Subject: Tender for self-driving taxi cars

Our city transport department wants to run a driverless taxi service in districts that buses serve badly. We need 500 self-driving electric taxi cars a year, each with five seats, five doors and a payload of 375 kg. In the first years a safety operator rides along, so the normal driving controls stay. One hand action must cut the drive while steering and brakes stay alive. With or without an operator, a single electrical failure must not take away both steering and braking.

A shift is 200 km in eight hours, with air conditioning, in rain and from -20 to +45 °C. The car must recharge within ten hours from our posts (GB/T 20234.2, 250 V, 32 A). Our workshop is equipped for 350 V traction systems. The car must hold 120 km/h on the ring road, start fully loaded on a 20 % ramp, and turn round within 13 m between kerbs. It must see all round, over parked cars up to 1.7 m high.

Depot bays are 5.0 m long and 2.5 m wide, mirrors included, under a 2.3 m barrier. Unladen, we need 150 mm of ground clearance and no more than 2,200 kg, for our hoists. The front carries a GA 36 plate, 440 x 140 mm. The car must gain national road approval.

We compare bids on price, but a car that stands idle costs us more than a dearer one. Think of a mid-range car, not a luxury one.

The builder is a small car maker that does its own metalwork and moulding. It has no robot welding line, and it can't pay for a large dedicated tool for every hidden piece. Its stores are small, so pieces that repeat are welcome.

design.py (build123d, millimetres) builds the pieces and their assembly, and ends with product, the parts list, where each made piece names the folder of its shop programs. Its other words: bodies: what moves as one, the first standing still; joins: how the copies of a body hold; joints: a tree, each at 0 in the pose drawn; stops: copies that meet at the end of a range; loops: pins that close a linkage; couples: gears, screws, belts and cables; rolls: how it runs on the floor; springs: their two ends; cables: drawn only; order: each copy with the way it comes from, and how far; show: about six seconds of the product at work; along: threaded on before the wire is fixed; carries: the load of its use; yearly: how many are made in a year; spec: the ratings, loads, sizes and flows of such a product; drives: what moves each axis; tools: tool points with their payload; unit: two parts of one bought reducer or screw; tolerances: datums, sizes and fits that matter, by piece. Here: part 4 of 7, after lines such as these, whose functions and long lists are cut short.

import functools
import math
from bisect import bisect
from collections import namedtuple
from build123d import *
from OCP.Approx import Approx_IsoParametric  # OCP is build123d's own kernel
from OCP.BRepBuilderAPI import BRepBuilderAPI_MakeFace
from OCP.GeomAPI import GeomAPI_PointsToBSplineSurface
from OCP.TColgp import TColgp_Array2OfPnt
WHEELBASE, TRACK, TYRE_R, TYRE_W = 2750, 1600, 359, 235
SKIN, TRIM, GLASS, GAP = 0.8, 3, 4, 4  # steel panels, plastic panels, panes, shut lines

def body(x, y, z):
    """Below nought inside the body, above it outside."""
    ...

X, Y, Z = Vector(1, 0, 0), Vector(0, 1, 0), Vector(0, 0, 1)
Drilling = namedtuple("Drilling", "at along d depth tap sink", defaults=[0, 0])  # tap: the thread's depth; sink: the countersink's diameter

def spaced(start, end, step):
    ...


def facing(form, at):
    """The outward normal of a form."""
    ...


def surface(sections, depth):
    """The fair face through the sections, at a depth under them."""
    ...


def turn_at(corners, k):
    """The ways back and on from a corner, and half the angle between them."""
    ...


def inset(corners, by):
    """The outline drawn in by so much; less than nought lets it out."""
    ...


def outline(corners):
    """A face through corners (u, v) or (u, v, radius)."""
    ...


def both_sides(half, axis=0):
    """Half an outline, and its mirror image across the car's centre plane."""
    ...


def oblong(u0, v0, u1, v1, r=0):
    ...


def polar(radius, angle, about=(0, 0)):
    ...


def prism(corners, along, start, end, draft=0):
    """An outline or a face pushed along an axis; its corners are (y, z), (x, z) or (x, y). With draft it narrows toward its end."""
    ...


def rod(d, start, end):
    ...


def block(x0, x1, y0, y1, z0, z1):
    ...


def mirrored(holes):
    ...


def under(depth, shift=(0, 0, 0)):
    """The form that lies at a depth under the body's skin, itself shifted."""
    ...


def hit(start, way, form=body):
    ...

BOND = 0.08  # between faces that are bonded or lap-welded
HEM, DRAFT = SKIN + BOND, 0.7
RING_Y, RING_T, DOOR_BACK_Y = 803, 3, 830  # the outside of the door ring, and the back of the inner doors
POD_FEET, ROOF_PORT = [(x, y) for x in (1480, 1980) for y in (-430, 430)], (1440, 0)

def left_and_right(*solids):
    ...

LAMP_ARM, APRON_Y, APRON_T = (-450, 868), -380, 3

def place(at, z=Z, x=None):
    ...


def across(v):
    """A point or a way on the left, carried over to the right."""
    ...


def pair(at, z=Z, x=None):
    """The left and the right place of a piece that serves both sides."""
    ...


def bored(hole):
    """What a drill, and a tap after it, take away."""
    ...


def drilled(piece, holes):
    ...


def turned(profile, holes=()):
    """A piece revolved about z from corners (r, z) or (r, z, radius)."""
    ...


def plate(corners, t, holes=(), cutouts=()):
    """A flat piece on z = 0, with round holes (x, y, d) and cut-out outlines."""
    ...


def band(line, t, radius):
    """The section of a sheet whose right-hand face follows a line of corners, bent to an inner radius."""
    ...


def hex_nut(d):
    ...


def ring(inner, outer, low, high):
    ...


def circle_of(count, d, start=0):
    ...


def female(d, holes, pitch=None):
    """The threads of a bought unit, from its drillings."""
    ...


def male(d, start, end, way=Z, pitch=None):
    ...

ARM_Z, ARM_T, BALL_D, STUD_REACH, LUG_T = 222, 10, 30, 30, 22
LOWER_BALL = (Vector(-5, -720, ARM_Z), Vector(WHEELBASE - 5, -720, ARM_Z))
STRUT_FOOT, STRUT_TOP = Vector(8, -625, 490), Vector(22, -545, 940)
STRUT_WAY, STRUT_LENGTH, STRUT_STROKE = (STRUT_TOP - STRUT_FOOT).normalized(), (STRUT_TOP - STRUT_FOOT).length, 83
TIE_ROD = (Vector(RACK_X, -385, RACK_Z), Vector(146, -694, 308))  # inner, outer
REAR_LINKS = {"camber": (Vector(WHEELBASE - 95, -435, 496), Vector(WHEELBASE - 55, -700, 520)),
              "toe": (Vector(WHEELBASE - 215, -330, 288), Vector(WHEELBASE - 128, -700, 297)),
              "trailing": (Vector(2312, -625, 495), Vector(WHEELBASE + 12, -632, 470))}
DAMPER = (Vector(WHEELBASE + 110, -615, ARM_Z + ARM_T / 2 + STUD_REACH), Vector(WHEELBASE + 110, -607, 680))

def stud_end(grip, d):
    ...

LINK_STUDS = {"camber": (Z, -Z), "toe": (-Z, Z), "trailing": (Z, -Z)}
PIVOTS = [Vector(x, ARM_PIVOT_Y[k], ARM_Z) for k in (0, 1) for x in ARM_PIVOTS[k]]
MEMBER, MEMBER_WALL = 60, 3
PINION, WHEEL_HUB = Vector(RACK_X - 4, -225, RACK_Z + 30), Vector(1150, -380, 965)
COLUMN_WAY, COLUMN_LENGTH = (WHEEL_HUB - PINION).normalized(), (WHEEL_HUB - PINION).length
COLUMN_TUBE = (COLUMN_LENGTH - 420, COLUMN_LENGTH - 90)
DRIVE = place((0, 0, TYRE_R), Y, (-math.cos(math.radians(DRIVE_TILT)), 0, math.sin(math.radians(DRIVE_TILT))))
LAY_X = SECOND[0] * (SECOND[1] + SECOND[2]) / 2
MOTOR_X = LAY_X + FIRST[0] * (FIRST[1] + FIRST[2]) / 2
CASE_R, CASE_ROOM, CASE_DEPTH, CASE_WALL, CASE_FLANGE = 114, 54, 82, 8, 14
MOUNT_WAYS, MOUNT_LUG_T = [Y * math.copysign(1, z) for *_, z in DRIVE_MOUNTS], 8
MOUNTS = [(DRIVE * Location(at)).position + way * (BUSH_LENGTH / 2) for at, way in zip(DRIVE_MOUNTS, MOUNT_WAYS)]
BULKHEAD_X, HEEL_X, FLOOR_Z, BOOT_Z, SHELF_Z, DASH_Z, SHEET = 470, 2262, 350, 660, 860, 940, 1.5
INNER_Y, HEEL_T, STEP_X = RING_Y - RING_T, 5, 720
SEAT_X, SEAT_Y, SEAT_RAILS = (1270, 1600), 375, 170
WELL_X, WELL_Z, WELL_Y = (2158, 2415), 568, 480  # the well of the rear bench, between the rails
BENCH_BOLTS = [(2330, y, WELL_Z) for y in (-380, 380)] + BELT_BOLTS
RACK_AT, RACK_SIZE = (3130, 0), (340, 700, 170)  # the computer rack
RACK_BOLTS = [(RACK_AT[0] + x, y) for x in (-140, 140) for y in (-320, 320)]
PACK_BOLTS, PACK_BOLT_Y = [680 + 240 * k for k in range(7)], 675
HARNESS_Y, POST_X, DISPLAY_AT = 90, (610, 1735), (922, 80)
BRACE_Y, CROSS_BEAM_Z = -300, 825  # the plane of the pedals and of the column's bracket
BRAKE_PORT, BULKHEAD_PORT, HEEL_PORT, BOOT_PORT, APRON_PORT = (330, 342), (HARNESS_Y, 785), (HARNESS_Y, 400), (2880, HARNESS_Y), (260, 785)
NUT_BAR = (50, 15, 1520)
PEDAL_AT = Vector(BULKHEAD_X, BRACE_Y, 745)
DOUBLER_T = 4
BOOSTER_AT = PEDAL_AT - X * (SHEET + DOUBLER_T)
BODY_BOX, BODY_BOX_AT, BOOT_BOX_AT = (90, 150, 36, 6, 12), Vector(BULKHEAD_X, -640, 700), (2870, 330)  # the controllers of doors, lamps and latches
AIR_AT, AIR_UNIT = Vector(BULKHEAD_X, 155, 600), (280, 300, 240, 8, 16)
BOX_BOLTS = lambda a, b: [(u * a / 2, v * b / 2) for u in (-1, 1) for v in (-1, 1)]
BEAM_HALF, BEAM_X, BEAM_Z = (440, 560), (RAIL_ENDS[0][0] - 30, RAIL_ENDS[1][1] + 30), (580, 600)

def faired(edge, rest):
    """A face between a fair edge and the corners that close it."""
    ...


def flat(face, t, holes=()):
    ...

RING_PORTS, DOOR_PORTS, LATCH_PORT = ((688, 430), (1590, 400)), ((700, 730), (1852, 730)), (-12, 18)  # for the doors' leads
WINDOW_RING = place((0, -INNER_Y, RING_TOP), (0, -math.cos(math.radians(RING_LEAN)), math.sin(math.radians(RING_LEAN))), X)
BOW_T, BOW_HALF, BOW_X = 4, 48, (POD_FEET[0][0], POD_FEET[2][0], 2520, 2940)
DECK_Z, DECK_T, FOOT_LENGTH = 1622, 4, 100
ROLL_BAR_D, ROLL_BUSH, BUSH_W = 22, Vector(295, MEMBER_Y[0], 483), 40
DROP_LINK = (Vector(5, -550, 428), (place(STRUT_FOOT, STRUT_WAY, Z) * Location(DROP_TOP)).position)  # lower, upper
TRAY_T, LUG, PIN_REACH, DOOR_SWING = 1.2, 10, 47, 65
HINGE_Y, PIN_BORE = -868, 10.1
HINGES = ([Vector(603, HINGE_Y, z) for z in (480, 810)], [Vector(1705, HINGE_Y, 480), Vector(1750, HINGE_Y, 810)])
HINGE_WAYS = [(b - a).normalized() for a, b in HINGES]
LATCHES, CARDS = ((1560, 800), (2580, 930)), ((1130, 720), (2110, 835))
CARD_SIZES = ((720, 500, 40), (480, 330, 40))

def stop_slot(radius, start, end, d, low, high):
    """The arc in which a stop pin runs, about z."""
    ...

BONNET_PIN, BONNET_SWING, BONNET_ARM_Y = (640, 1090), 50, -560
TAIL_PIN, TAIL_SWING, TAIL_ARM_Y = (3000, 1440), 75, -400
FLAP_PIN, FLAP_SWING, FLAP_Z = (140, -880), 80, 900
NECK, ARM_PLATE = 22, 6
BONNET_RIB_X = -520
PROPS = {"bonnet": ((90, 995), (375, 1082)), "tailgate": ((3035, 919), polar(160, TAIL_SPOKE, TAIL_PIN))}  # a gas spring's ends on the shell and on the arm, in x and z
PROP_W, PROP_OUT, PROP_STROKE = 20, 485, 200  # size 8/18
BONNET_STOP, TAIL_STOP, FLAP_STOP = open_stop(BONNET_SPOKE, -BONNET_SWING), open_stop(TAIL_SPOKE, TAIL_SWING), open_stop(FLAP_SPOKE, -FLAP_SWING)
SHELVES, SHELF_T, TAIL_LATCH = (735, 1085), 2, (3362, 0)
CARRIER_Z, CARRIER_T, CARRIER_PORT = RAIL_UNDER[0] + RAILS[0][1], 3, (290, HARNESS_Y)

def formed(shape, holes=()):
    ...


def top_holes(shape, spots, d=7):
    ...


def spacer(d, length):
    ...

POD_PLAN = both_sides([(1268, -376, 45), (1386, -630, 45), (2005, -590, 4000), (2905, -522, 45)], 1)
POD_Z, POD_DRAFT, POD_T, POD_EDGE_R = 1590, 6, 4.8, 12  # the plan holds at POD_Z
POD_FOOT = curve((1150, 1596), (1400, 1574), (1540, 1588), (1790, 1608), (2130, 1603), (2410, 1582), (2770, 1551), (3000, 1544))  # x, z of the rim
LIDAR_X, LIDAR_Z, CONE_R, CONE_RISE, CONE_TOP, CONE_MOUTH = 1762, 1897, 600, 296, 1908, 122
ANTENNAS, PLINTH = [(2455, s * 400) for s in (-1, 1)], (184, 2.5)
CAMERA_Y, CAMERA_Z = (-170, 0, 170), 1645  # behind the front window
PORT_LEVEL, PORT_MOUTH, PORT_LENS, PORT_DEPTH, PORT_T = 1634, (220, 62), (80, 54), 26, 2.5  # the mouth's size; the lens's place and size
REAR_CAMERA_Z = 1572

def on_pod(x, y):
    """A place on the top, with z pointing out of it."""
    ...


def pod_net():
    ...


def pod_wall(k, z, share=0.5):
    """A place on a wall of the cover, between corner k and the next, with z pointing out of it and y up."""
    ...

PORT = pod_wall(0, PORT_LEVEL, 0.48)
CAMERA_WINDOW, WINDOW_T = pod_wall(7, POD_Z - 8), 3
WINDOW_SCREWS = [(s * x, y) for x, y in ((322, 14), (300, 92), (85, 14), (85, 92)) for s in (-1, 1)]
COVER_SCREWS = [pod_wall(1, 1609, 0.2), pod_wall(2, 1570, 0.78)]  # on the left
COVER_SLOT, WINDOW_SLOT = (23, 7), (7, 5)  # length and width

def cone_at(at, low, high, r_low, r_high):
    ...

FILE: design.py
@functools.cache
def pod_form(wall=0):
    """The cover as a block, with the antennas' plinths. With wall, the room inside it."""
    low, lean, (plinth, rise) = 1500 - wall, math.tan(math.radians(POD_DRAFT)), PLINTH
    walls = prism(inset(POD_PLAN, wall - (POD_Z - low) * lean), "z", low, CONE_TOP + wall, POD_DRAFT) & Solid.extrude(surface(pod_net(), wall), -Z * 600)
    with BuildPart() as form:
        add(walls.fillet(POD_EDGE_R - wall, walls.faces().filter_by(GeomType.BSPLINE).sort_by(SortBy.AREA)[-1].outer_wire().edges()), clean=False)
        add([cone_at(on_pod(*at), -6 - wall, rise - wall, plinth / 2 + 4 - wall, plinth / 2 - wall) for at in ANTENNAS], clean=False)
    return form.part


def under_pod():
    """What lies below the cover's rim."""
    return prism(faired([(x, POD_FOOT(x)) for x in spaced(1150, 3000, 50)], [(3000, 1400), (1150, 1400)]), "y", -700, 700)


def cone_mouth():
    return cone_at(Location((LIDAR_X, 0, CONE_TOP)), -30, 60, CONE_MOUTH / 2 + 0.25, CONE_MOUTH / 2 - 0.5)


def port_mouth(by=0):
    length, height = PORT_MOUTH
    return inset([(-length / 2, -height / 2, 9), (length / 2, -height / 2, height / 2 - 2), (length / 2, height / 2, height / 2 - 2), (-length / 2, height / 2, 9)], by)


def port_window(reach=20):
    """The left opening in the cover, which a slide leaves straight forward."""
    rim = lambda run: (Location(-X * run) * PORT * outline(port_mouth(-0.8 - run * math.tan(math.radians(1.2))))).outer_wire()
    return Solid.make_loft([rim(-10), rim(reach)], ruled=True)

def cover_slot(reach=20):
    """The left slot for a rear screw, in which the cover grows and shrinks; a slide leaves it straight sideways."""
    length, width = COVER_SLOT
    rim = lambda run: (Location(-Y * run) * COVER_SCREWS[1] * Location(-Z * POD_T / 2) * outline(inset(oblong(-length / 2, -width / 2, length / 2, width / 2, 3), -run * math.tan(math.radians(1.2))))).outer_wire()
    return Solid.make_loft([rim(-6), rim(reach)], ruled=True)


def pod_holes():
    into = lambda at, d: Drilling((at * Location(Z)).position, -at.z_axis.direction, d, POD_T + 5)
    plinths = [on_pod(*at) * Location((x, 0, PLINTH[1])) for at in ANTENNAS for x in (0, -40)]
    cameras = [pod_wall(7, CAMERA_Z) * Location((y, 0, 0)) for y in CAMERA_Y]
    screws = [into(COVER_SCREWS[0], 7)]
    pilots = [into(CAMERA_WINDOW * Location(at), 3.4) for at in WINDOW_SCREWS]
    return [*screws, *mirrored(screws), *pilots, *map(into, plinths, (7, 10) * 2), *(into(at, 36) for at in cameras), into(pod_wall(3, REAR_CAMERA_Z), 22)]


@functools.cache
def pod_moulding():
    with BuildPart() as cover:
        add(pod_form(), clean=False)
        for room in (pod_form(POD_T), under_pod(), cone_mouth(), left_and_right(port_window(), cover_slot())):
            add(room, mode=Mode.SUBTRACT, clean=False)
    return cover.part


def make_pod_cover():
    return drilled(pod_moulding(), pod_holes())


def make_cone_seal():
    """Drawn free; it is squeezed between the lidar and the cone's mouth."""
    return ring(115.4, CONE_MOUTH + 3, CONE_TOP - LIDAR_Z - 8, CONE_TOP - LIDAR_Z + 1)


def make_camera_window():
    """Its screws stand in slots, because the cover grows more with heat."""
    length, width = WINDOW_SLOT
    with BuildPart() as window:
        add(plate([(-362, 0), (362, 0), (316, 106, 14), (-316, 106, 14)], WINDOW_T))
        with BuildSketch(), Locations(*WINDOW_SCREWS):
            SlotOverall(length, width)
        extrude(amount=WINDOW_T, mode=Mode.SUBTRACT)
    return window.part


def port_hollow(wall=0):
    """The recess of a corner camera, which deepens toward its lens. With wall, its outside."""
    floor = Plane((PORT_LENS[0] - 32, 0, -PORT_DEPTH - wall), z_dir=(0.13, 0, 1))
    return prism(port_mouth(-wall), "z", -POD_T - wall / 2 + 1, -PORT_DEPTH - wall, 4).split(floor, Keep.TOP)


def port_eye():
    return cone_at(Location((PORT_LENS[0], 0, -PORT_DEPTH)), -5, 2, PORT_LENS[1] / 2 - 5.08, PORT_LENS[1] / 2 - 5)


def make_camera_port():
    """About the middle of its opening, on the cover's face; its flange lies behind the wall."""
    with BuildPart() as port_:
        add(prism(port_mouth(-5), "z", -POD_T - BOND, -POD_T - BOND - PORT_T))
        add(port_hollow(PORT_T))
        add(port_hollow(), mode=Mode.SUBTRACT)
        add(port_eye(), mode=Mode.SUBTRACT)
    return port_.part


def make_port_glass():
    """A domed cover glass in a black ring, whose spigot is pressed into the port; its bead snaps behind the floor."""
    r = PORT_LENS[1] / 2
    return turned([(0, -PORT_T - 1.8), (r - 5.2, -PORT_T - 1.8), (r - 4.5, -PORT_T - 0.5), (r - 4.5, -PORT_T - 0.1), (r - 5, -PORT_T - 0.1), (r - 5, 0), (r, 0), (r, 11), (r - 4, 12), (r - 6, 9), (r - 10, 15, 20), (0, 15)])


def bought_box(length, width, height, d=6, margin=14, ribs=0):
    """A cased unit, standing on z = 0, with four tapped holes underneath."""
    with BuildPart() as case:
        add(prism(oblong(-length / 2, -width / 2, length / 2, width / 2, min(margin, 10)), "z", 0, height - 6 * bool(ribs)))
        for k in range(ribs):
            y = (width - 40) * (k / (ribs - 1) - 0.5)
            add(block(20 - length / 2, length / 2 - 20, y - 2, y + 2, height - 7, height))
    return drilled(case.part, box_threads(length, width, height, d, margin))


def box_threads(length, width, height, d=6, margin=14, ribs=0):
    return [Drilling((x, y, 0), Z, d, 2.2 * d) for x, y in BOX_BOLTS(length - 2 * margin, width - 2 * margin)]


def feet(at, size):
    """Where the screws of a cased unit stand in plan."""
    return [(at[0] + h.at[0], at[1] + h.at[1]) for h in box_threads(*size)]


CAMERA = (50, 44, 38, 4, 7)
CAMERAS = [(1342, y) for y in CAMERA_Y]
CORNER_CAMERA, CORNER_VIEW = (40, 40, 26, 4, 7), Z.cross(PORT.z_axis.direction.cross(Z)).normalized()
CORNER_CAMERAS = pair(Vector(*tuple((PORT * Location((PORT_LENS[0], 0, -PORT_DEPTH))).position)[:2], DECK_Z + DECK_T) - CORNER_VIEW * 48, Z, -CORNER_VIEW)
REAR_CAMERA_THREADS = [Drilling((0, s * 20, 0), -Z, 4, 10) for s in (-1, 1)]


def make_front_camera():
    return bought_box(*CAMERA).fuse(rod(30, (-24, 0, 19), (-56, 0, 19)))


def make_corner_camera():
    return bought_box(*CORNER_CAMERA).fuse(rod(22, (-19, 0, 13), (-40, 0, 13)))


def make_rear_camera():
    """Its face lies on z = 0, and its lens stands through the base."""
    return drilled(prism(oblong(-11, -27, 11, 27, 4), "z", -26, 0).fuse(rod(15, (0, 0, -1), (0, 0, 10))), REAR_CAMERA_THREADS)


def make_antenna():
    return drilled(turned([(0, 0), (88, 0), (84, 30, 14), (56, 44, 20), (50, 60, 10), (0, 64)]), [Drilling((0, 0, 0), Z, 6, 14)])


BASE_INSET = 22
BASE_PLAN = [(x, y) for x, y, _ in inset(POD_PLAN, BASE_INSET)]
BASE_T, DECK_END, TAIL_TOP, CORNER_TOP = 4, 2070, 1566, 1598
SENSOR_HUB = (90, 150, 36, 4, 8)
MAST_BOLTS, LIDAR_BOLTS = circle_of(3, 30), circle_of(4, 92, 45)
DECK_FEET = [spot for at in CAMERAS for spot in feet(at, CAMERA)] + feet(ROOF_PORT, SENSOR_HUB) + [tuple((at * Location(spot)).position)[:2] for at in CORNER_CAMERAS for spot in feet((0, 0), CORNER_CAMERA)]


def make_sensor_hub():
    return bought_box(*SENSOR_HUB)


def make_pod_deck():
    (x0, y0), (x1, y1) = BASE_PLAN[:2]
    half = [(x0, y0 + 20, 6), (x0 + 14, y0 + 2, 6), (x1 + 22, y1 + 3, 6), (x1 + 40, y1, 6), BASE_PLAN[2], (DECK_END, BASE_PLAN[2][1] + 5, 6)]
    holes = [*((x, y, 9) for x, y in POD_FEET), *((LIDAR_X + x, y, 6.6) for x, y in MAST_BOLTS), *((x, y, 4.5) for x, y in DECK_FEET), (*ROOF_PORT, 30)]
    return plate(both_sides(half, 1), DECK_T, holes, [oblong(1540, s * 90, 1920, s * 370, 40) for s in (-1, 1)])


DECK_RIB_H, DECK_RIB_X, DECK_RIB_Y = 32, (POD_FEET[0][0] + 20, POD_FEET[2][0] - 20 - DECK_T), 43


def make_deck_rib():
    """Across the deck, beside a pair of feet; its ends sink under the cover."""
    return plate(both_sides([(-560, 0), (-560, 14, 4), (POD_FEET[0][1], DECK_RIB_H, 100)]), DECK_T)


def make_mast_rib():
    """Along the deck from rib to rib, on each side of the lidar's mast."""
    return plate(oblong(DECK_T, 0, DECK_RIB_X[1] - DECK_RIB_X[0], DECK_RIB_H), DECK_T)


def base_ends(k):
    """The ends in plan of one plate of the black base: fascia, corner, side, quarter, tail."""
    a, b = Vector(*BASE_PLAN[k - 1]), Vector(*BASE_PLAN[k])
    along = (b - a).normalized()
    short = lambda i: BASE_T / math.tan(turn_at(BASE_PLAN, i)[2])  # the plates meet at their inner edges
    return a + along * short(k - 1), b - along * short(k), along


def base_plate(k):
    """Its foot follows the roof; x runs along it and y up."""
    a, b, along = base_ends(k)
    length, inward = (b - a).length, Z.cross(along)
    foot = [((p - a).dot(along), p.Z) for s in spaced(0, length, 50) for p in [max((hit(a + along * s + inward * t + Z * 1000, Z, under(-2)) for t in (0, BASE_T)), key=lambda at: at.Z)]]
    tab = [(length / 2 + s * 60, TAIL_TOP) for s in (1, -1)]  # the tail rises round the rear camera
    top = ([(length, CORNER_TOP), (length - 20, DECK_Z), (20, DECK_Z), (0, CORNER_TOP)], [(length, CORNER_TOP), (0, CORNER_TOP)], [(length, DECK_Z), (24, DECK_Z), (0, CORNER_TOP)],
           [(length, TAIL_TOP), (length - 400, 1600), (80, DECK_Z), (0, DECK_Z)], [(length, TAIL_TOP), tab[0], *((length / 2 + s * 34, REAR_CAMERA_Z + 14) for s in (1, -1)), tab[1], (0, TAIL_TOP)])[k]
    return flat(faired(foot, top), BASE_T, [(length / 2 + u, REAR_CAMERA_Z, d) for u, d in ((-20, 4.5), (0, 16), (20, 4.5)) if k == 4])


def base_places(k):
    a, b, along = base_ends(k)
    inward = Z.cross(along)
    return [place(a + inward * BASE_T, -inward, along), place(across(a), across(inward), across(along))]


def make_base_fascia():
    return base_plate(0)


def make_base_corner():
    return base_plate(1)


def make_base_side():
    return base_plate(2)


def make_base_quarter():
    return base_plate(3)


def make_base_tail():
    return base_plate(4)


def cover_post_length(k):
    """From the cover's face to the base, along the screw."""
    lean = math.radians(POD_DRAFT)
    return (BASE_INSET - (COVER_SCREWS[k].position.Z - POD_Z) * math.tan(lean)) / math.cos(lean)


def cover_post_holes(k):
    return [Drilling((0, 0, -POD_T), -Z, 6, cover_post_length(k), cover_post_length(k))]


def cover_post(k):
    """About its screw's head; its foot is mitred to stand on the base."""
    foot = Plane((0, 0, -cover_post_length(k)), z_dir=(0, -math.tan(math.radians(POD_DRAFT)), 1))
    return drilled(rod(16, (0, 0, -POD_T), (0, 0, -40)).split(foot, Keep.TOP), cover_post_holes(k))


def make_front_cover_post():
    return cover_post(0)


def make_rear_cover_post():
    return cover_post(1)


LIDAR_PLATE_T = 12
MAST_LENGTH = LIDAR_Z - LIDAR_PLATE_T - DECK_Z - DECK_T
MAST = oblong(0, 0, 22, MAST_LENGTH)
MAST_HOLES = [hole for z, way in ((0, Z), (MAST_LENGTH, -Z)) for hole in (*(Drilling((x, y, z), way, 6, 22, 16) for x, y in MAST_BOLTS), Drilling((0, 0, z), way, 14, MAST_LENGTH / 2 + 5))] + [Drilling((-22, 0, 20), X, 10, 17.5)]
LIDAR_PLATE = oblong(7, 0, 56, LIDAR_PLATE_T)
LIDAR_PLATE_HOLES = [Drilling((x, y, LIDAR_PLATE_T), -Z, 6.6, LIDAR_PLATE_T + 1, sink=13.6 * ((x, y) in MAST_BOLTS)) for x, y in MAST_BOLTS + LIDAR_BOLTS]
LIDAR_THREADS = [Drilling((x, y, 0), Z, 6, 12) for x, y in LIDAR_BOLTS]


def make_lidar_mast():
    return turned(MAST, MAST_HOLES)


def make_lidar_plate():
    return turned(LIDAR_PLATE, LIDAR_PLATE_HOLES)


def make_lidar_body():
    return turned([(0, 0), (58, 0), (58, 34), (10, 34), (10, 94), (58, 94), (58, 112, 4), (0, 116)], LIDAR_THREADS)


def make_lidar_window():
    return ring(110, 115, 34, 94)


def make_lidar_head():
    with BuildPart() as head:
        add(ring(20.1, 106, 34.1, 93.9))
        for y in (-19, 19):
            add(rod(32, (-38, y, 64), (-60, y, 64)), mode=Mode.SUBTRACT)
    return head.part


# ---------------------------------------------------------------- Battery

PACK, PACK_BOTTOM, PACK_T, PACK_FLANGE = (620, 2190, 640), 170, 2, 52  # its ends and half width at the brim
LID_Z = FLOOR_Z - NUT_BAR[1] - 1.5
BAYS, MODULE = [988 + 328 * k for k in range(4)], (284, 262, 126)
MODULE_Y, COOLER_T = [290 * (k - 1.5) for k in range(4)], 6
PACK_DRAFT, PORT_Z, PACK_RAIL = 4, 265, (43, 8)
PACK_PORTS = [(HARNESS_Y, 62), (-200, 30), (-250, 30), (450, 50)]  # y and diameter: the socket, two hoses, and the vent
PACK_PLUG = Vector(PACK[0] + (LID_Z - PACK_T - PORT_Z) * math.tan(math.radians(PACK_DRAFT)), HARNESS_Y, PORT_Z)


def pack_brim():
    return oblong(PACK[0] - 30, -PACK[2] - PACK_FLANGE, PACK[1] + 30, PACK[2] + PACK_FLANGE, 60)


def pack_room(wall=0, brim=None):
    """The tub's outside with its flange; with wall, what lies inside and over it."""
    low, lean = LID_Z - PACK_T + wall, math.tan(math.radians(PACK_DRAFT))
    with BuildPart() as room:
        extrude(Plane.XY.offset(low) * outline(inset(oblong(PACK[0], -PACK[2], PACK[1], PACK[2], 80), wall * (1 - lean))), low - PACK_BOTTOM - wall, dir=-Z, taper=PACK_DRAFT)
        fillet(room.faces().sort_by(Axis.Z)[0].edges(), 20 - wall)
        add(prism(brim or pack_brim(), "z", low, LID_Z + 10 * bool(wall)))
        fillet(max(room.faces().filter_by(Axis.Z), key=lambda face: len(face.inner_wires())).inner_wires()[0].edges(), 8 + wall)
    return room.part


PACK_HOLES = [(x, s * PACK_BOLT_Y, 11) for s in (-1, 1) for x in PACK_BOLTS]


def make_battery_tub():
    with BuildPart() as tub:
        add(pack_room())
        add(pack_room(PACK_T, inset(pack_brim(), -5)), mode=Mode.SUBTRACT)
    return drilled(tub.part, [*(Drilling((x, y, LID_Z), -Z, d, 5) for x, y, d in PACK_HOLES), *(Drilling((PACK[0] - 6, y, PORT_Z), X, d, 24) for y, d in PACK_PORTS)])


def make_pack_vent():
    """Its neck is squeezed in the tub's hole; the membrane lies under its cap."""
    d = PACK_PORTS[3][1]
    return grommet(d, PACK_T, 0).fuse(turned([(0, -12), (d / 2 + 3, -12, 3), (d / 2 + 5, -2), (0, -2)]))


def make_pack_rail():
    """It carries the tub's flange from bolt to bolt."""
    width, t = PACK_RAIL
    edge = PACK[2] + PACK_FLANGE - PACK_BOLT_Y
    return plate(oblong(PACK_BOLTS[0] - 24, -edge, PACK_BOLTS[-1] + 24, width - edge, 8), t, [(x, 0, 11) for x in PACK_BOLTS])


def make_battery_lid():
    return plate(pack_brim(), 1.5, PACK_HOLES)


def make_battery_shield():
    return plate(oblong(PACK[0] + 32, 32 - PACK[2], PACK[1] - 32, PACK[2] - 32, 50), 2)


PACK_MEMBER, MEMBER_CAP, EAR_T, EAR_Y = (100, 30, 1160), 12, 8, (60, 100)  # its top wall is thick for the bolts; a module's ears
BAY_HALF = (BAYS[1] - BAYS[0]) / 2
EARS = [(way * BAY_HALF, way * y) for way in (-1, 1) for y in (-EAR_Y[0], EAR_Y[1])]  # alike after half a turn, so that every other row lies the other way round
PACK_MEMBER_X = [BAYS[0] + (2 * k - 1) * BAY_HALF for k in range(len(BAYS) + 1)]
MEMBER_THREADS = [Drilling((PACK_MEMBER[0] / 2, 0, PACK_MEMBER[2] / 2 + y + ear), -X, 6, MEMBER_CAP + 4, MEMBER_CAP + 1) for y in MODULE_Y for _, ear in EARS]


def pack_member_section():
    """Its outline and its hollow; x points up."""
    x, y = PACK_MEMBER[0] / 2, PACK_MEMBER[1] / 2
    return oblong(-x, -y, x, y), oblong(MEMBER_WALL - x, MEMBER_WALL - y, x - MEMBER_CAP, y - MEMBER_WALL)


def make_pack_member():
    outer, hollow = pack_member_section()
    return drilled(plate(outer, PACK_MEMBER[2], cutouts=[hollow]), MEMBER_THREADS)


PACK_BRACKET_T, PACK_BRACKET_Z, PACK_BRACKET_LAP = 4, (218, 270), 30


def make_pack_bracket():
    """It hangs a member's end on the tub's wall, over the coolant's hose; drawn in y and z."""
    (low, high), root = PACK_BRACKET_Z, PACK_MEMBER[2] / 2 - PACK_BRACKET_LAP
    wall = lambda z: PACK[2] - PACK_T - (LID_Z - PACK_T - z) * math.tan(math.radians(PACK_DRAFT))
    return plate([(root, low, 6), (wall(low), low), (wall(high), high), (root, high, 6)], PACK_BRACKET_T)


def ear(root, x, y, z):
    """A lug that reaches from a unit's end over a member, with the hole for its bolt."""
    return Location(Z * z) * plate(oblong(root, y - 12, x + math.copysign(12, x), y + 12, 4), EAR_T, [(x, y, 6.6)])


def make_cooling_plate():
    """With a manifold at each end."""
    with BuildPart() as cooler:
        add(prism(oblong(-MODULE[0] / 2, -574, MODULE[0] / 2, 574, 20), "z", 0, COOLER_T))
        for s in (-1, 1):
            add(block(-30, 30, s * 570, s * 608, 0, 40))
    return cooler.part


TERMINALS = [Drilling((0, s * 105, MODULE[2] + 4), -Z, 6, 12) for s in (-1, 1)]  # minus, plus


def make_battery_module():
    """Six cells in series between end plates, whose ears are bolted on the members."""
    length, width, height = MODULE
    with BuildPart() as module:
        Box(length, width, height, align=(Align.CENTER, Align.CENTER, Align.MIN))
        with Locations((0, 0, height)), GridLocations(1, 36, 1, 5):
            Box(length - 20, 2, 4, mode=Mode.SUBTRACT)
        for terminal in TERMINALS:
            add(rod(24, Vector(terminal.at) - Z * 5, terminal.at))
        add([ear(0.8 * x, x, y, PACK_MEMBER[0] - COOLER_T) for x, y in EARS])
    return drilled(module.part, TERMINALS)


def busbar(span):
    return plate(oblong(-span / 2 - 13, -13, span / 2 + 13, 13, 6), 3, [(s * span / 2, 0, 6.6) for s in (-1, 1)])


def make_short_busbar():
    return busbar(MODULE_Y[1] - MODULE_Y[0] - 210)


def make_long_busbar():
    return busbar(BAYS[1] - BAYS[0])


def make_cable_lug():
    return drilled(block(-20, 11, -10, 10, 0, 3).fuse(rod(14, (-16, 0, 7), (-45, 0, 7))), [Drilling((0, 0, 0), Z, 6.4, 3)])


MODULE_Z = PACK_BOTTOM + PACK_T + COOLER_T
BUSBAR_Z, END_TERMINAL = MODULE_Z + MODULE[2] + 4, MODULE_Y[3] + 105
JUNCTION_AT, JUNCTION = (705, HARNESS_Y), (100, 480, 120)
JUNCTION_BOLTS = [(BAYS[0] - BAY_HALF, y + EAR_Y[1]) for y in MODULE_Y[1:3]]


def make_junction_box():
    """Two contactors, precharge relay and resistor, fuse, current sensor and battery controller, with the socket that stands through the tub."""
    length, width, height = JUNCTION
    level = PACK_PLUG.Z - PACK_BOTTOM - PACK_T
    ears = [ear(0, x - JUNCTION_AT[0], y - JUNCTION_AT[1], PACK_MEMBER[0]) for x, y in JUNCTION_BOLTS]
    return prism(oblong(-length / 2, -width / 2, length / 2, width / 2, 10), "z", 0, height).fuse(rod(52, (0, 0, level), (PACK[0] - 25 - JUNCTION_AT[0], 0, level)), *ears)


# ---------------------------------------------------------------- Front bay: where each unit stands on the carrier, and its size

INVERTER_AT, INVERTER = (-250, 145), (320, 280, 130, 8, 16, 9)
CHARGER_AT, CHARGER = (-250, -150), (320, 260, 150, 8, 16, 8)
FUSE_BOX_AT, FUSE_BOX = (120, 170), (220, 230, 110, 8, 16)
BATTERY_AT, BATTERY_12V = (70, -195), (240, 175, 190, 8, 16)
PUMP_AT, STABILITY_PUMP = (90, -30), (130, 110, 120, 8, 16)
RADIATOR_X = -600
RADIATOR_THREADS = [Drilling((x, s * 270, 0), Z, 8, 18) for x in (-25, 25) for s in (-1, 1)]
BAY_FEET = [spot for at, size in ((INVERTER_AT, INVERTER), (CHARGER_AT, CHARGER), (FUSE_BOX_AT, FUSE_BOX), (BATTERY_AT, BATTERY_12V), (PUMP_AT, STABILITY_PUMP)) for spot in feet(at, size)] + [(RADIATOR_X + h.at[0], h.at[1]) for h in RADIATOR_THREADS]


def make_carrier():
    holes = [*((x, y, 9) for x, y in BAY_FEET), *((BONNET_RIB_X + BOW_T / 2, s * 25, 7) for s in (-1, 1)), (*CARRIER_PORT, 60)]
    return plate(oblong(-660, APRON_Y + 8, 340, -APRON_Y - 8, 20), CARRIER_T, holes, [oblong(RADIATOR_X - 46, -254, RADIATOR_X + 46, 254, 6), oblong(-310, -130, -135, 272, 20)])


def make_inverter():
    return bought_box(*INVERTER)


def make_charger():
    return bought_box(*CHARGER)


def make_distribution_box():
    return bought_box(*FUSE_BOX)


def make_service_battery():
    return bought_box(*BATTERY_12V).fuse(*(rod(18, (s * 95, 55, BATTERY_12V[2] - 1), (s * 95, 55, BATTERY_12V[2] + 18)) for s in (-1, 1)))


def make_stability_pump():
    return bought_box(*STABILITY_PUMP).fuse(rod(80, (0, 0, STABILITY_PUMP[2] - 1), (0, 0, STABILITY_PUMP[2] + 60)))


def make_cooling_pack():
    """Radiator, condenser, fan and pump; it hangs by its ears."""
    with BuildPart() as pack:
        add(block(-42, 42, -250, 250, -360, 150))
        add(block(-40, 40, -286, 286, 0, 30))
        with Locations((-42, 0, -105)), Locations(*((0, 0, 24 * k) for k in range(-9, 10))):
            Box(8, 460, 8, mode=Mode.SUBTRACT)
        add(rod(380, (42, 0, -150), (30, 0, -150)), mode=Mode.SUBTRACT)
    return drilled(pack.part, RADIATOR_THREADS)


BOOSTER, PEDAL_FLANGE = (102, 102, 60, 8, 16), 8


def make_brake_booster():
    """The brake pedal's push rod comes through the bulkhead into its mouth."""
    return drilled(bought_box(*BOOSTER).fuse(rod(130, (0, 0, 30), (0, 0, 115)), rod(50, (0, 0, 110), (0, 0, 200))), [Drilling((0, 0, 0), Z, 30, 18)])


def make_air_unit():
    """Blower, evaporator and heater."""
    return bought_box(*AIR_UNIT).fuse(rod(220, (0, 0, AIR_UNIT[2] - 1), (0, 0, AIR_UNIT[2] + 70)))


def make_body_controller():
    return bought_box(*BODY_BOX)


PEDAL_Y, PEDAL_PIVOT, PEDAL_HUB, PEDAL_SWING = (0, 75), (-36, 26), 16, 18  # brake and accelerator; half the hub's width
PEDAL_STOP, PEDAL_SEAT = (20, -40), (36, 58)  # the stop pin's radius and angle; where the return spring bears on the lever
PEDAL_LEVER = [(-49, 14, 12), (-24, 14, 6), (20, PEDAL_SEAT[1]), (56, PEDAL_SEAT[1], 10), (262, 150, 4), (256, 168, 4), (44, 84, 30), (-49, 44, 20)]
PEDAL_HINGES = [place((PEDAL_PIVOT[0], y, PEDAL_PIVOT[1]), Y, X) for y in PEDAL_Y]


def make_pedal_box():
    """z points into the cabin and x down. Each pedal turns on a pin between two cheeks."""
    half = BOOSTER[0] / 2
    with BuildPart() as box:
        add(plate(oblong(-half, -half, half, PEDAL_Y[1] + 24, 10), PEDAL_FLANGE, [(0, 0, 30), *((x, y, 9) for x, y in feet((0, 0), BOOSTER))]))
        for y, hinge in zip(PEDAL_Y, PEDAL_HINGES):
            add([prism(oblong(-46, 2, -10, 50, 4), "y", y + s * (PEDAL_HUB + 0.1), y + s * 22) for s in (-1, 1)])
            add(hinge * rod(10, (0, 0, -20), (0, 0, 20)))
            add(hinge * rod(6, (*polar(*PEDAL_STOP), PEDAL_HUB - 5), (*polar(*PEDAL_STOP), 20)))
    return box.part


def pedal(k, width, *more):
    y, (radius, angle) = PEDAL_Y[k], PEDAL_STOP
    with BuildPart() as lever:
        add(prism(PEDAL_LEVER, "y", y - PEDAL_HUB, y + PEDAL_HUB))
        add(block(60, 300, y - PEDAL_HUB + 8, y + 30, 0, 200), mode=Mode.SUBTRACT)
        add([prism(oblong(228, 156, 300, 172, 6), "y", y - 12 - width / 2, y - 12 + width / 2), *more])
        add(PEDAL_HINGES[k] * rod(10.1, (0, 0, -20), (0, 0, 20)), mode=Mode.SUBTRACT)
        add(PEDAL_HINGES[k] * stop_slot(radius, angle - PEDAL_SWING, angle, 6, PEDAL_HUB - 6, 20), mode=Mode.SUBTRACT)
    return lever.part


def make_brake_pedal():
    return pedal(0, 70, rod(10, (4, 0, -4 - DOUBLER_T), (4, 0, 50)))


def make_accelerator_pedal():
    return pedal(1, 36)


def make_pedal_spring():
    return ring(15, 20, 0, PEDAL_SEAT[1] - PEDAL_FLANGE)


RADAR_THREADS = [Drilling((0, s * 30, 0), Z, 6, 14) for s in (-1, 1)]


def make_radar():
    return drilled(prism(oblong(-40, -55, 40, 55, 8), "z", 0, 28), RADAR_THREADS)


# ---------------------------------------------------------------- Cabin

DASH = (oblong(-135, -715, 135, 715, 60), 130, 0, 40)
CONSOLE = (oblong(-330, -95, 330, 95, 50), 130, 0, 30)
DASH_AT, CONSOLE_AT = Vector(865, 0, DASH_Z), Vector(sum(SEAT_X) / 2 - 60, 0, FLOOR_Z + SHEET + MEMBER)
DASH_SCREWS, CONSOLE_SCREWS, STOP_BUTTON = [(0, y) for y in (-600, 0, 600)], [(x - CONSOLE_AT.X, 0) for x in SEAT_X], (-220, 0)
CARD_SCREWS = [(s * 170, 0) for s in (-1, 1)]


def card(k):
    length, height, depth = CARD_SIZES[k]
    return oblong(-length / 2, -height / 2, length / 2, height / 2, 70), depth, 0, 20


def make_floor_mat():
    return plate(oblong(-240, -330, 240, 330, 40), 8)


DISPLAY_EARS = [(-40, y) for y in (-440, 60)]
DISPLAY_BOLTS = [(DISPLAY_AT[0] + x, y) for x, y in DISPLAY_EARS]
DASH_HOLES = top_holes(DASH, DASH_SCREWS + [(x - DASH_AT.X, y) for x, y in DISPLAY_BOLTS]) + top_holes(DASH, [(DISPLAY_AT[0] - DASH_AT.X, DISPLAY_AT[1])], 12)


def make_dashboard():
    return formed(DASH, DASH_HOLES)


CONSOLE_HOLES = top_holes(CONSOLE, CONSOLE_SCREWS) + top_holes(CONSOLE, [STOP_BUTTON], 22.5)


def make_console():
    return formed(CONSOLE, CONSOLE_HOLES)


def make_front_door_card():
    return formed(card(0), top_holes(card(0), CARD_SCREWS))


def make_rear_door_card():
    return formed(card(1), top_holes(card(1), CARD_SCREWS))


def make_long_trim_post():
    return spacer(16, DASH[1] - TRIM)


def make_short_trim_post():
    return spacer(16, CARD_SIZES[0][2] - TRIM)


def make_stop_button():
    """The panel's face lies on z = 0."""
    return turned([(0, -48), (10, -48), (10, -14), (11, -14), (11, 0), (15, 0), (15, 14), (20, 16), (20, 26, 6), (0, 30)])


def make_button_nut():
    return hex_nut(22)


def make_display():
    """Instruments and map in one pane. Its ears are bolted through the dashboard to two posts."""
    return prism([(-30, 0), (30, 0), (22, 10), (4, 118, 4), (-8, 118, 4), (-8, 10)], "y", -520, 120).fuse(*(ear(0, x, y, 0) for x, y in DISPLAY_EARS))


COLUMN_THREADS = [Drilling((at.X, BRACE_Y, at.Z), -Y, 8, 18) for z in (90, 170) for at in [PINION + COLUMN_WAY * (COLUMN_TUBE[0] + z)]]


def make_column_tube():
    """Drawn where it stands, with the two lugs that are bolted to the bracket."""
    low, high = (PINION + COLUMN_WAY * z for z in COLUMN_TUBE)
    lugs = [rod(30, hole.at, Vector(hole.at) - Y * 36) for hole in COLUMN_THREADS]
    return drilled(rod(50, low, high).fuse(*lugs), [Drilling(low, COLUMN_WAY, 22.1, (high - low).length), *COLUMN_THREADS])


def make_column_bracket():
    """Drawn in x and z. It is threaded on the cross beam, carries the column, and stays the bulkhead over the pedals."""
    (x0, _, z0), (x1, _, z1) = (hole.at for hole in COLUMN_THREADS)
    top = SHELF_Z - SHEET
    corners = [(BULKHEAD_X, 799), (BULKHEAD_X, top - 5), (BULKHEAD_X + 5, top), (STEP_X - 10, top), (x1 + 20, z1 + 22, 12), (x1 + 20, z1 - 16, 12), (x0 + 4, z0 - 22, 14), (POST_X[0], 780, 60), (540, 799, 30)]
    return plate(corners, LUG, [(x0, z0, 9), (x1, z1, 9), (POST_X[0], CROSS_BEAM_Z, 50.1)])


SEAT_THREADS = [Drilling((x - SEAT_X[0], s * SEAT_RAILS, 0), Z, 10, 24) for x in SEAT_X for s in (-1, 1)]
BENCH_AT = Vector(BENCH_BOLTS[0][0], 0, WELL_Z + SHEET)
BENCH_THREADS = [Drilling(Vector(at) + Z * SHEET - BENCH_AT, Z, 10, 24) for at in BENCH_BOLTS]
SEAT_TRACK, SEAT_SLIDE, SEAT_RECLINE, BACK_HALF = (-34, 374), (-140, 100), (-10, 25), 225
SEAT_HINGE, SEAT_STOP = place((395, 0, 150), Y, X), (26, -90)  # the stop pin's radius and angle


def padded(corners, half, edge):
    with BuildPart() as pad:
        add(prism(corners, "y", -half, half))
        chamfer([e for face in pad.faces().filter_by(Axis.Y) for e in face.edges()], edge)
    return pad.part


def runners(start, end, play=0):
    """The two T sections that run in a seat's rails."""
    return [block(start, end, y - half - play, y + half + play, low - play, high + play) for y in (-SEAT_RAILS, SEAT_RAILS) for half, low, high in ((12, 30, 42), (4, 40, 92))]


def make_seat_rails():
    """Two rails with closed ends, and the tie that holds the slide's screw."""
    with BuildPart() as rails:
        add([block(SEAT_TRACK[0] - 6, SEAT_TRACK[1] + 6, y - 18, y + 18, 0, 50) for y in (-SEAT_RAILS, SEAT_RAILS)])
        add(block(150, 180, -SEAT_RAILS, SEAT_RAILS, 10, 24))
        add(runners(SEAT_TRACK[0] - 0.05, SEAT_TRACK[1] + 0.05, 0.05), mode=Mode.SUBTRACT)
    return drilled(rails.part, SEAT_THREADS)


def make_front_seat():
    """The cushion, on its runners, with the two side plates that carry the back."""
    with BuildPart() as seat:
        add(padded([(-90, 80, 40), (315, 72, 40), (315, 195, 40), (-90, 240, 50)], 245, 25))
        add(runners(*(end - travel for end, travel in zip(SEAT_TRACK, SEAT_SLIDE))))
        for s in (-1, 1):
            add(prism(oblong(230, 105, 430, 188, 40), "y", s * (BACK_HALF + 0.1), s * 243))
            add(SEAT_HINGE * rod(20, (0, 0, s * 200), (0, 0, s * 230)))
        add(SEAT_HINGE * rod(10, (*polar(*SEAT_STOP), BACK_HALF - 10), (*polar(*SEAT_STOP), 230)))
    return seat.part


def make_seat_back():
    """With its head restraint, and the rider's screen behind it."""
    radius, angle = SEAT_STOP
    with BuildPart() as back:
        add(padded([(330, 130, 40), (450, 100, 40), (590, 720, 40), (490, 745, 40)], BACK_HALF, 12))
        add(padded([(490, 770, 35), (590, 760, 35), (605, 930, 35), (520, 935, 35)], 125, 25))
        for s in (-1, 1):
            add(rod(12, (535, s * 60, 700), (548, s * 60, 800)))
            add(SEAT_HINGE * rod(20.1, (0, 0, s * 199), (0, 0, s * 230)), mode=Mode.SUBTRACT)
        add(prism([(530, 520), (562, 512), (596, 672), (564, 680)], "y", -125, 125))
        add(SEAT_HINGE * stop_slot(radius, angle - SEAT_RECLINE[1], angle - SEAT_RECLINE[0], 10, BACK_HALF - 11, 230), mode=Mode.SUBTRACT)
    return back.part


def make_rear_bench():
    """The cushion lies in the well, ahead of the axle, and the back stands on the boot's floor."""
    step_ = BOOT_Z - WELL_Z
    with BuildPart() as bench:
        add(padded([(-340, 0, 25), (80, 0, 25), (80, 70, 25), (-340, 105, 45)], WELL_Y - 8, 22))
        add(block(55, 78, -440, 440, 40, step_ + 40))
        add(padded([(40, step_, 25), (235, step_, 25), (400, 630, 35), (290, 665, 35)], 535, 22))
        for y in (-340, 0, 340):
            add(padded([(300, 640, 30), (385, 615, 30), (420, 770, 30), (340, 790, 30)], 115, 22).moved(Location((0, y, 0))))
    return drilled(bench.part, BENCH_THREADS)


# ---------------------------------------------------------------- Computer rack in the boot

RACK_PORTS = (HARNESS_Y, -60)
RACK_T, FAN = 2, (120, 25, 105)  # side, depth, screw spacing
COMPUTER_AT, COMPUTER = (0, 130), (300, 300, 120, 6, 14, 14)
BACKUP_AT, BACKUP = (-70, -190), (150, 200, 130, 6, 14)
IMU_AT, IMU = (85, -70), (110, 70, 50, 6, 14)
BOARD_AT, BOARD, BOARD_T, STANDOFF = (85, -205), (100, 160), 1.6, 10
BOARD_PLUGS = {"supply": (-15, -64), "stop": (-27, 62), "enable": (-10, 62), "first fan": (10, 62), "second fan": (27, 62)}
BOARD_HOLES = BOX_BOLTS(BOARD[0] - 10, BOARD[1] - 10)
RACK_FEET = [spot for at, size in ((COMPUTER_AT, COMPUTER), (BACKUP_AT, BACKUP), (IMU_AT, IMU)) for spot in feet(at, size)]
RACK_LIFT, FAN_X, LID_SCREWS = 24, (-80, 80), BOX_BOLTS(260, RACK_SIZE[1] - 24)


def make_rack_chassis():
    """A tray whose ends are folded up, and in again for the lid; the fans blow along y."""
    length, width, height = RACK_SIZE
    line = [(22 - width / 2, height), (-width / 2, height), (-width / 2, 0), (width / 2, 0), (width / 2, height), (width / 2 - 22, height)]
    down = lambda x, y, d, z=0: Drilling((x, y, z), Z, d, RACK_T)
    holes = [*(down(x, y, 6.6) for x, y in RACK_FEET), *(down(x - RACK_AT[0], y, 9) for x, y in RACK_BOLTS), *(down(BOARD_AT[0] + x, BOARD_AT[1] + y, 3.4) for x, y in BOARD_HOLES), *(down(x, y, 3.3, height - RACK_T) for x, y in LID_SCREWS)]
    for x in FAN_X:
        holes += [Drilling((x + dx, width / 2, height / 2 + dz), -Y, 4.5, RACK_T) for dx, dz in BOX_BOLTS(FAN[2], FAN[2])]
        holes += [Drilling((x + dx, s * width / 2, height / 2 + dz), -s * Y, 10, RACK_T) for s in (-1, 1) for dx, dz in [(0, 0), *circle_of(6, 32), *circle_of(12, 64), *circle_of(18, 96)]]
    with BuildPart() as tray:
        add(prism(band(line, RACK_T, 3), "x", -length / 2, length / 2))
        add([bored(hole) for hole in holes], mode=Mode.SUBTRACT)
    return tray.part


def make_rack_lid():
    length, width, height = RACK_SIZE
    line = [(length / 2 + 5, 10), (length / 2 + 5, height + RACK_T), (-length / 2 - 5, height + RACK_T), (-length / 2 - 5, 10)]
    holes = [*(Drilling((x, y, height), Z, 4.5, RACK_T) for x, y in LID_SCREWS), *(Drilling((-length / 2 - 5, y, 70), X, 44, RACK_T) for y in RACK_PORTS)]
    return drilled(prism(band(line, RACK_T, 2), "y", -width / 2, width / 2), holes)


def make_rack_mount():
    """A rubber buffer, tapped at both ends."""
    return drilled(rod(30, (0, 0, 0), (0, 0, RACK_LIFT)), RACK_MOUNT_THREADS)


RACK_MOUNT_THREADS = [Drilling((0, 0, 0), Z, 8, 11), Drilling((0, 0, RACK_LIFT), -Z, 8, 11)]
RACK_FLOOR = BOOT_Z + SHEET + RACK_LIFT
FAN_THREADS = [Drilling((x, y, 0), Z, 4, 12) for x, y in BOX_BOLTS(FAN[2], FAN[2])]


def make_fan():
    side, depth, _ = FAN
    with BuildPart() as fan:
        add(prism(oblong(-side / 2, -side / 2, side / 2, side / 2, 6), "z", 0, depth))
        add(ring(44, side - 5, 0, depth), mode=Mode.SUBTRACT)
        for k in range(7):
            add(block(20, side / 2 - 1, -1, 1, 3, depth - 3).rotate(Axis((0, 0, depth / 2), X), 40).rotate(Axis.Z, 360 * k / 7))
    return drilled(fan.part, FAN_THREADS)


def make_computer():
    return bought_box(*COMPUTER)


def make_backup_battery():
    return bought_box(*BACKUP)


def make_inertial_unit():
    return bought_box(*IMU)


def make_power_board():
    return plate(oblong(-BOARD[0] / 2, -BOARD[1] / 2, BOARD[0] / 2, BOARD[1] / 2), BOARD_T, [(x, y, 3.2) for x, y in BOARD_HOLES])


def make_board_spacer():
    with BuildPart() as spacer_:
        with BuildSketch():
            RegularPolygon(2.75, 6, major_radius=False)
            Circle(1.5, mode=Mode.SUBTRACT)
        extrude(amount=STANDOFF)
    return spacer_.part


# ---------------------------------------------------------------- Grommets


def grommet(hole, t, bore):
    """Its groove lies on a sheet from z = 0 to t, and is squeezed in the hole."""
    neck, lip = hole / 2 + 0.15, hole / 2 + 1.5
    return turned([(bore / 2, -2), (lip, -2), (lip, 0), (neck, 0), (neck, t), (lip, t), (neck - 0.5, t + 2), (bore / 2, t + 2)])


def make_grommet(name):
    return grommet(*GROMMETS[name][:3])


def make_column_seal():
    way = Vector(COLUMN_WAY.Y, COLUMN_WAY.Z, COLUMN_WAY.X)
    return drilled(grommet(52, SHEET, 0), [Drilling(-way * 30, way, 20.1, 60)])


# ---------------------------------------------------------------- The parts list: what each piece is, and where its copies stand. Left ones come before right ones, front before rear.
# Bolts from M10 up are grade 10.9. All that run in tapped holes of the chassis and the drive, but those of the wheels, are set with threadlocker.
# The rear anti-roll bar, window winders, side lidars and ultrasonic sensors are left out

Part = namedtuple("Part", "what places")
HERE = [Location()]


def made(material, finish):
    return {"material": material, "finish": finish}


def bought(name, grams=None, finish="dark grey paint", material="steel", threads=None):
    return {"bought": name} if grams is None else {"bought": name, "grams": grams, "finish": finish, "material": material, **({"threads": threads} if threads else {})}


BLACK_SCREW = {**bought("TAPPING 4.2x13"), "finish": "blackened steel"}


def handed(name, what, places=HERE, right=None):
    """A left piece and its mirror image."""
    other = dict(what, threads=[dict(t, **{end: list(across(t[end])) for end in ("from", "to")}) for t in what["threads"]]) if "threads" in what else what
    return {f"Left {name}": Part(what, places), f"Right {name}": Part(other, right or places)}


def spots(points, z, way=Z, x=None):
    return [place((*point[:2], z), way, x) for point in points]


def on(frames, points, z, way=Z):
    return [frame * at for frame in frames for at in spots(points, z, way)]


def upright(y, t, at=(0, 0)):
    """The left and right places of a plate that is drawn in x and z; the left one runs outward from y."""
    return [place((at[0], v, at[1]), -Y, X) for v in (y, t - y)]


def athwart(x):
    """The place of a plate that is drawn in y and z."""
    return [place((x, 0, 0), X, Y)]


def prop_places(name, end=0):
    """A lid's gas springs lie outboard of its arms; end 0 is on the shell."""
    (x0, z0), (x1, z1), (x, z) = *PROPS[name], PROPS[name][end]
    y = LIDS[name][1] - ARM_PLATE - 0.1
    return [place((x, v, z), -Y, (x1 - x0, 0, z1 - z0)) for v in (y, PROP_W - y)]

def in_door(k, back, out, rise):
    """A point in a left door: so far behind its inner's front flange, outboard of its back, and over its lower hinge."""
    way = HINGE_WAYS[k]
    return HINGES[k][0] + Y.cross(way) * (PIN_REACH + TRAY_T + back) - Y * (HINGE_Y + DOOR_BACK_Y + TRAY_T + out) + way * rise


def behind(holes, depth):
    """The screws that go into a fitting's threads, left and right, with their heads so far behind it."""
    return [pair(Vector(h.at) - Vector(h.along) * depth, -Vector(h.along))[side] for side in (0, 1) for h in holes]


WHITE, BLACK, GREY = "white paint", "black paint", "dark grey paint"
PANEL, INNER, BRIGHT = made("steel DC01", WHITE), made("steel DC01", BLACK), made("stainless steel 304", "chrome")
FRAME, CHASSIS, GEAR = made("structural steel S355", GREY), made("structural steel S355", BLACK), made("case-hardening steel 16MnCr5", "steel")
WHITE_MOULDING, BLACK_MOULDING = made("PC-ABS", WHITE), made("ASA", "black plastic")
BUMPER, APRON = made("PP", "white plastic"), made("PP", "black plastic")
ALLOY, BLACK_ALLOY, CABIN = made("aluminium 6061-T6", "aluminium"), made("aluminium 5052-H32", BLACK), made("ABS", "dark grey plastic")
TINT = "#16222b plastic"

LIDS = {"bonnet": (BONNET_PIN, BONNET_ARM_Y, BONNET_STOP), "tailgate": (TAIL_PIN, TAIL_ARM_Y, TAIL_STOP)}
FLAP_AT = Location((*FLAP_PIN, FLAP_Z - 0.1))
DOOR_BACKS = lambda points, y: [pair((x, y, z), Y, X)[side] for x, z in points for side in (0, 1)]
CARD_PLACES = DOOR_BACKS(CARDS, -DOOR_BACK_Y)
LATCH_PLACES = DOOR_BACKS(LATCHES, -DOOR_BACK_Y)
DECK_TOP, BAY_Z, CABIN_Z = DECK_Z + DECK_T, CARRIER_Z + CARRIER_T, FLOOR_Z + SHEET + MEMBER
LID_LATCHES = [Location((BONNET_RIB_X + BOW_T / 2, 0, BAY_Z)), Location((*TAIL_LATCH, BOOT_Z + SHEET))]
RADARS = [place((BEAM_X[k] + s * 30, 0, BEAM_Z[k]), s * X, Z) for k, s in ((0, -1), (1, 1))]
LIDAR, RACK = Location((LIDAR_X, 0, LIDAR_Z)), Location((*RACK_AT, RACK_FLOOR))
PLINTHS = [on_pod(*at) * Location((0, 0, PLINTH[1])) for at in ANTENNAS]
REAR_CAMERA = place((BASE_PLAN[3][0] - BASE_T, 0, REAR_CAMERA_Z), X, Z)
PORT_PLACES = pair(PORT.position, PORT.z_axis.direction, PORT.x_axis.direction)
COVER_POSTS = [[place(flip(at.position), out, Z.cross(out)) for flip in (Vector, across) for out in [flip(at.z_axis.direction)]] for at in COVER_SCREWS]
FANS = [RACK * place((x, RACK_SIZE[1] / 2 - RACK_T, RACK_SIZE[2] / 2), -Y) for x in FAN_X]
BOARD_SPOTS = [(BOARD_AT[0] + x, BOARD_AT[1] + y) for x, y in BOARD_HOLES]
BOOSTER_PLACE, PEDAL_PLACE, AIR_PLACE = place(BOOSTER_AT, -X, Z), place(PEDAL_AT, X, -Z), place(AIR_AT, X, -Z)
BODY_BOXES = [*pair(BODY_BOX_AT, X, -Z), Location((*BOOT_BOX_AT, BOOT_Z + SHEET))]
SEATS = pair((SEAT_X[0], -SEAT_Y, CABIN_Z))
RING_PLACES = pair(WINDOW_RING.position, WINDOW_RING.z_axis.direction, X)
TRIM_POSTS = [(DASH_AT.X + x, y, DASH_Z) for x, y in DASH_SCREWS] + [(CONSOLE_AT.X + x, y, CONSOLE_AT.Z) for x, y in CONSOLE_SCREWS]
SHORT_BARS = [(x, (a + b) / 2) for x in BAYS for a, b in zip(MODULE_Y, MODULE_Y[1:])]
LONG_BARS = [((a + b) / 2, (-1) ** k * END_TERMINAL) for k, (a, b) in enumerate(zip(BAYS, BAYS[1:]))]
STRING_ENDS = [(x, -END_TERMINAL) for x in (BAYS[0], BAYS[-1])]
BAR_SCREWS = [(x, y + s * (MODULE_Y[1] - MODULE_Y[0] - 210) / 2) for x, y in SHORT_BARS for s in (-1, 1)] + [(x + s * (BAYS[1] - BAYS[0]) / 2, y) for x, y in LONG_BARS for s in (-1, 1)]
LOWER_JOINTS = [at for ball in LOWER_BALL for at in pair(ball, Z, Y)]
ALL_PIVOTS = [flip(at) for k in (0, 2) for flip in (Vector, across) for at in PIVOTS[k:k + 2]]
STRUTS, STRUT_MOUNTS, DAMPERS = pair(STRUT_FOOT, STRUT_WAY, Z), pair(STRUT_TOP), pair(DAMPER[0], DAMPER[1] - DAMPER[0])
LOWER_STUDS = [at for ball in LOWER_BALL for at in pair(ball)]
STUDS = {"Tie rod stud": pair(TIE_ROD[1]), **{f"{name.capitalize()} outer stud": pair(ends[1], LINK_STUDS[name][1]) for name, ends in REAR_LINKS.items()}}
CLEAT_STUDS = {**{f"{name.capitalize()} inner stud": pair(ends[0], LINK_STUDS[name][0]) for name, ends in REAR_LINKS.items()}, "Damper upper stud": pair(DAMPER[1]), "Damper lower stud": pair(DAMPER[0], -Z), "Drop lower stud": pair(DROP_LINK[0], Y)}
BAR_CLAMPS = pair(ROLL_BUSH)
LAY, MOTOR = DRIVE * Location((LAY_X, 0, 0)), DRIVE * Location((MOTOR_X, 0, 0))
MOUNT_PLACES, HOUSING = [place(*mount) for mount in zip(MOUNTS, MOUNT_WAYS)], MOTOR * Location((0, 0, CASE_DEPTH))
mount_lugs = lambda *eyes: [place((0, eye.Y + MOUNT_LUG_T / 2, 0), -Y, X) for eye in eyes]
up = lambda frames, *levels: [frame * Location((0, 0, z)) for frame in frames for z in levels]
AXLE = lambda y: pair((0, -y, TYRE_R), -Y)

STEERING_GEAR = "electric rack and pinion steering gear with tie rods, 12 V 80 A, twin-wound motor"
STRUT, SHOCK, HALF_SHAFT = "suspension strut with spring and top mount, stroke 166", "twin-tube damper with ball ends, stroke 124", "half shaft with constant-velocity joints"
HUB, BUSH, BALL_JOINT, MOTOR_KIT = "wheel bearing unit 5 x 114.3 with speed sensor", "pivot bush 12 x 34 x 52", "lower ball joint", "frameless traction motor in its cooling jacket, 350 V 114 kW, 340 N m, with thermistors"
LIDAR_UNIT, STEERING_COLUMN, HEADLAMP, DOOR_MIRROR = "40-channel lidar with its brushless spindle motor 12 V 18 W", "steering column with angle and torque sensor", "LED headlamp 12 V 45 W", "folding door mirror with worm drive and camera 12 V 6 W"
PEDAL_UNIT, SEAT, WIPER_DRIVE = "pedal box with return springs and travel sensors 5 V", "front seat with self-locking screw slide, worm recliner, belt and rider's screen", "reversing wiper motor with worm gear 12 V 60 W"
DOOR_CHECK, ROLL_BAR = "rotary door check with detents at 30 and 65 degrees, 25 N m", "anti-roll bar 22, hardened and peened, with bushes and clamps"
UNIT_OF_STUD = {"Lower": BALL_JOINT, "Tie": STEERING_GEAR, "Damper": SHOCK, **{name.capitalize(): f"{name} link with ball joints" for name in REAR_LINKS}} | dict.fromkeys(("Toe", "Drop"), "straight link with ball joints")
stud = lambda name, grip, d=12: bought(UNIT_OF_STUD[name.split()[0]], 14 * d, "steel", threads=male(d, STUD_REACH + grip - 2, stud_end(grip, d)))
rubber = lambda name, grams: bought(name, grams, "black rubber", "rubber EPDM")
unit = lambda name, grams, size, finish="aluminium": bought(name, grams, finish, "aluminium", female(size[3], box_threads(*size)))
lamp = lambda name, grams, finish: bought(name, grams, finish, "PC")
pane = lambda name, grams: bought(name, grams, TINT, "glass")
rings = lambda name, code, grams, places: {f"{name} bearing {side}": Part(bought(code, round(grams * part), "steel"), places) for side, part in (("inner", 0.3), ("outer", 0.7))}
ROOF_GROMMET = next(place(at - out * HEM, -out) for at in [hit((*ROOF_PORT, 1000), Z)] for out in [facing(body, at)])
TUB_PORTS = [place((PACK_PLUG.X, y, PORT_Z), (1, 0, math.tan(math.radians(PACK_DRAFT)))) for y, _ in PACK_PORTS]
GROMMETS = {  # hole, sheet, bore, places
    "Harness grommet": (50, SHEET, 44, [place((BULKHEAD_X, *BULKHEAD_PORT), -X), place((*BOOT_PORT, BOOT_Z + SHEET), -Z)]),
    "Heel grommet": (50, HEEL_T, 44, [place((HEEL_X + HEEL_T, *HEEL_PORT), -X)]),
    "Pipe grommet": (12, HEEL_T, 7, pair((HEEL_X + HEEL_T, -BRAKE_PORT[0], BRAKE_PORT[1]), -X)),
    "Carrier grommet": (60, CARRIER_T, 54, [place((*CARRIER_PORT, BAY_Z), -Z)]),
    "Shelf grommet": (20, SHEET, 8, [place((*DISPLAY_AT, DASH_Z), -Z)]),
    "Ring grommet": (24, RING_T, 19, DOOR_BACKS(RING_PORTS, -RING_Y)),
    "Apron grommet": (24, APRON_T, 19, [place((APRON_PORT[0], APRON_Y, APRON_PORT[1]), -Y)]),
    "Door grommet": (24, TRAY_T, 19, DOOR_BACKS(DOOR_PORTS, -DOOR_BACK_Y - TRAY_T)),
    "Roof grommet": (28, SKIN, 12.5, [ROOF_GROMMET]),
    "Rack grommet": (44, RACK_T, 38, [RACK * place((-RACK_SIZE[0] / 2 - 5, y, 70), X) for y in RACK_PORTS]),
    "Socket grommet": (62, PACK_T, 52, TUB_PORTS[:1]),
    "Hose grommet": (30, PACK_T, 20.5, TUB_PORTS[1:3])}

USES = {
    # Shell
    "Floor": Part(made("steel DC01", GREY), [Location((0, 0, FLOOR_Z))]),
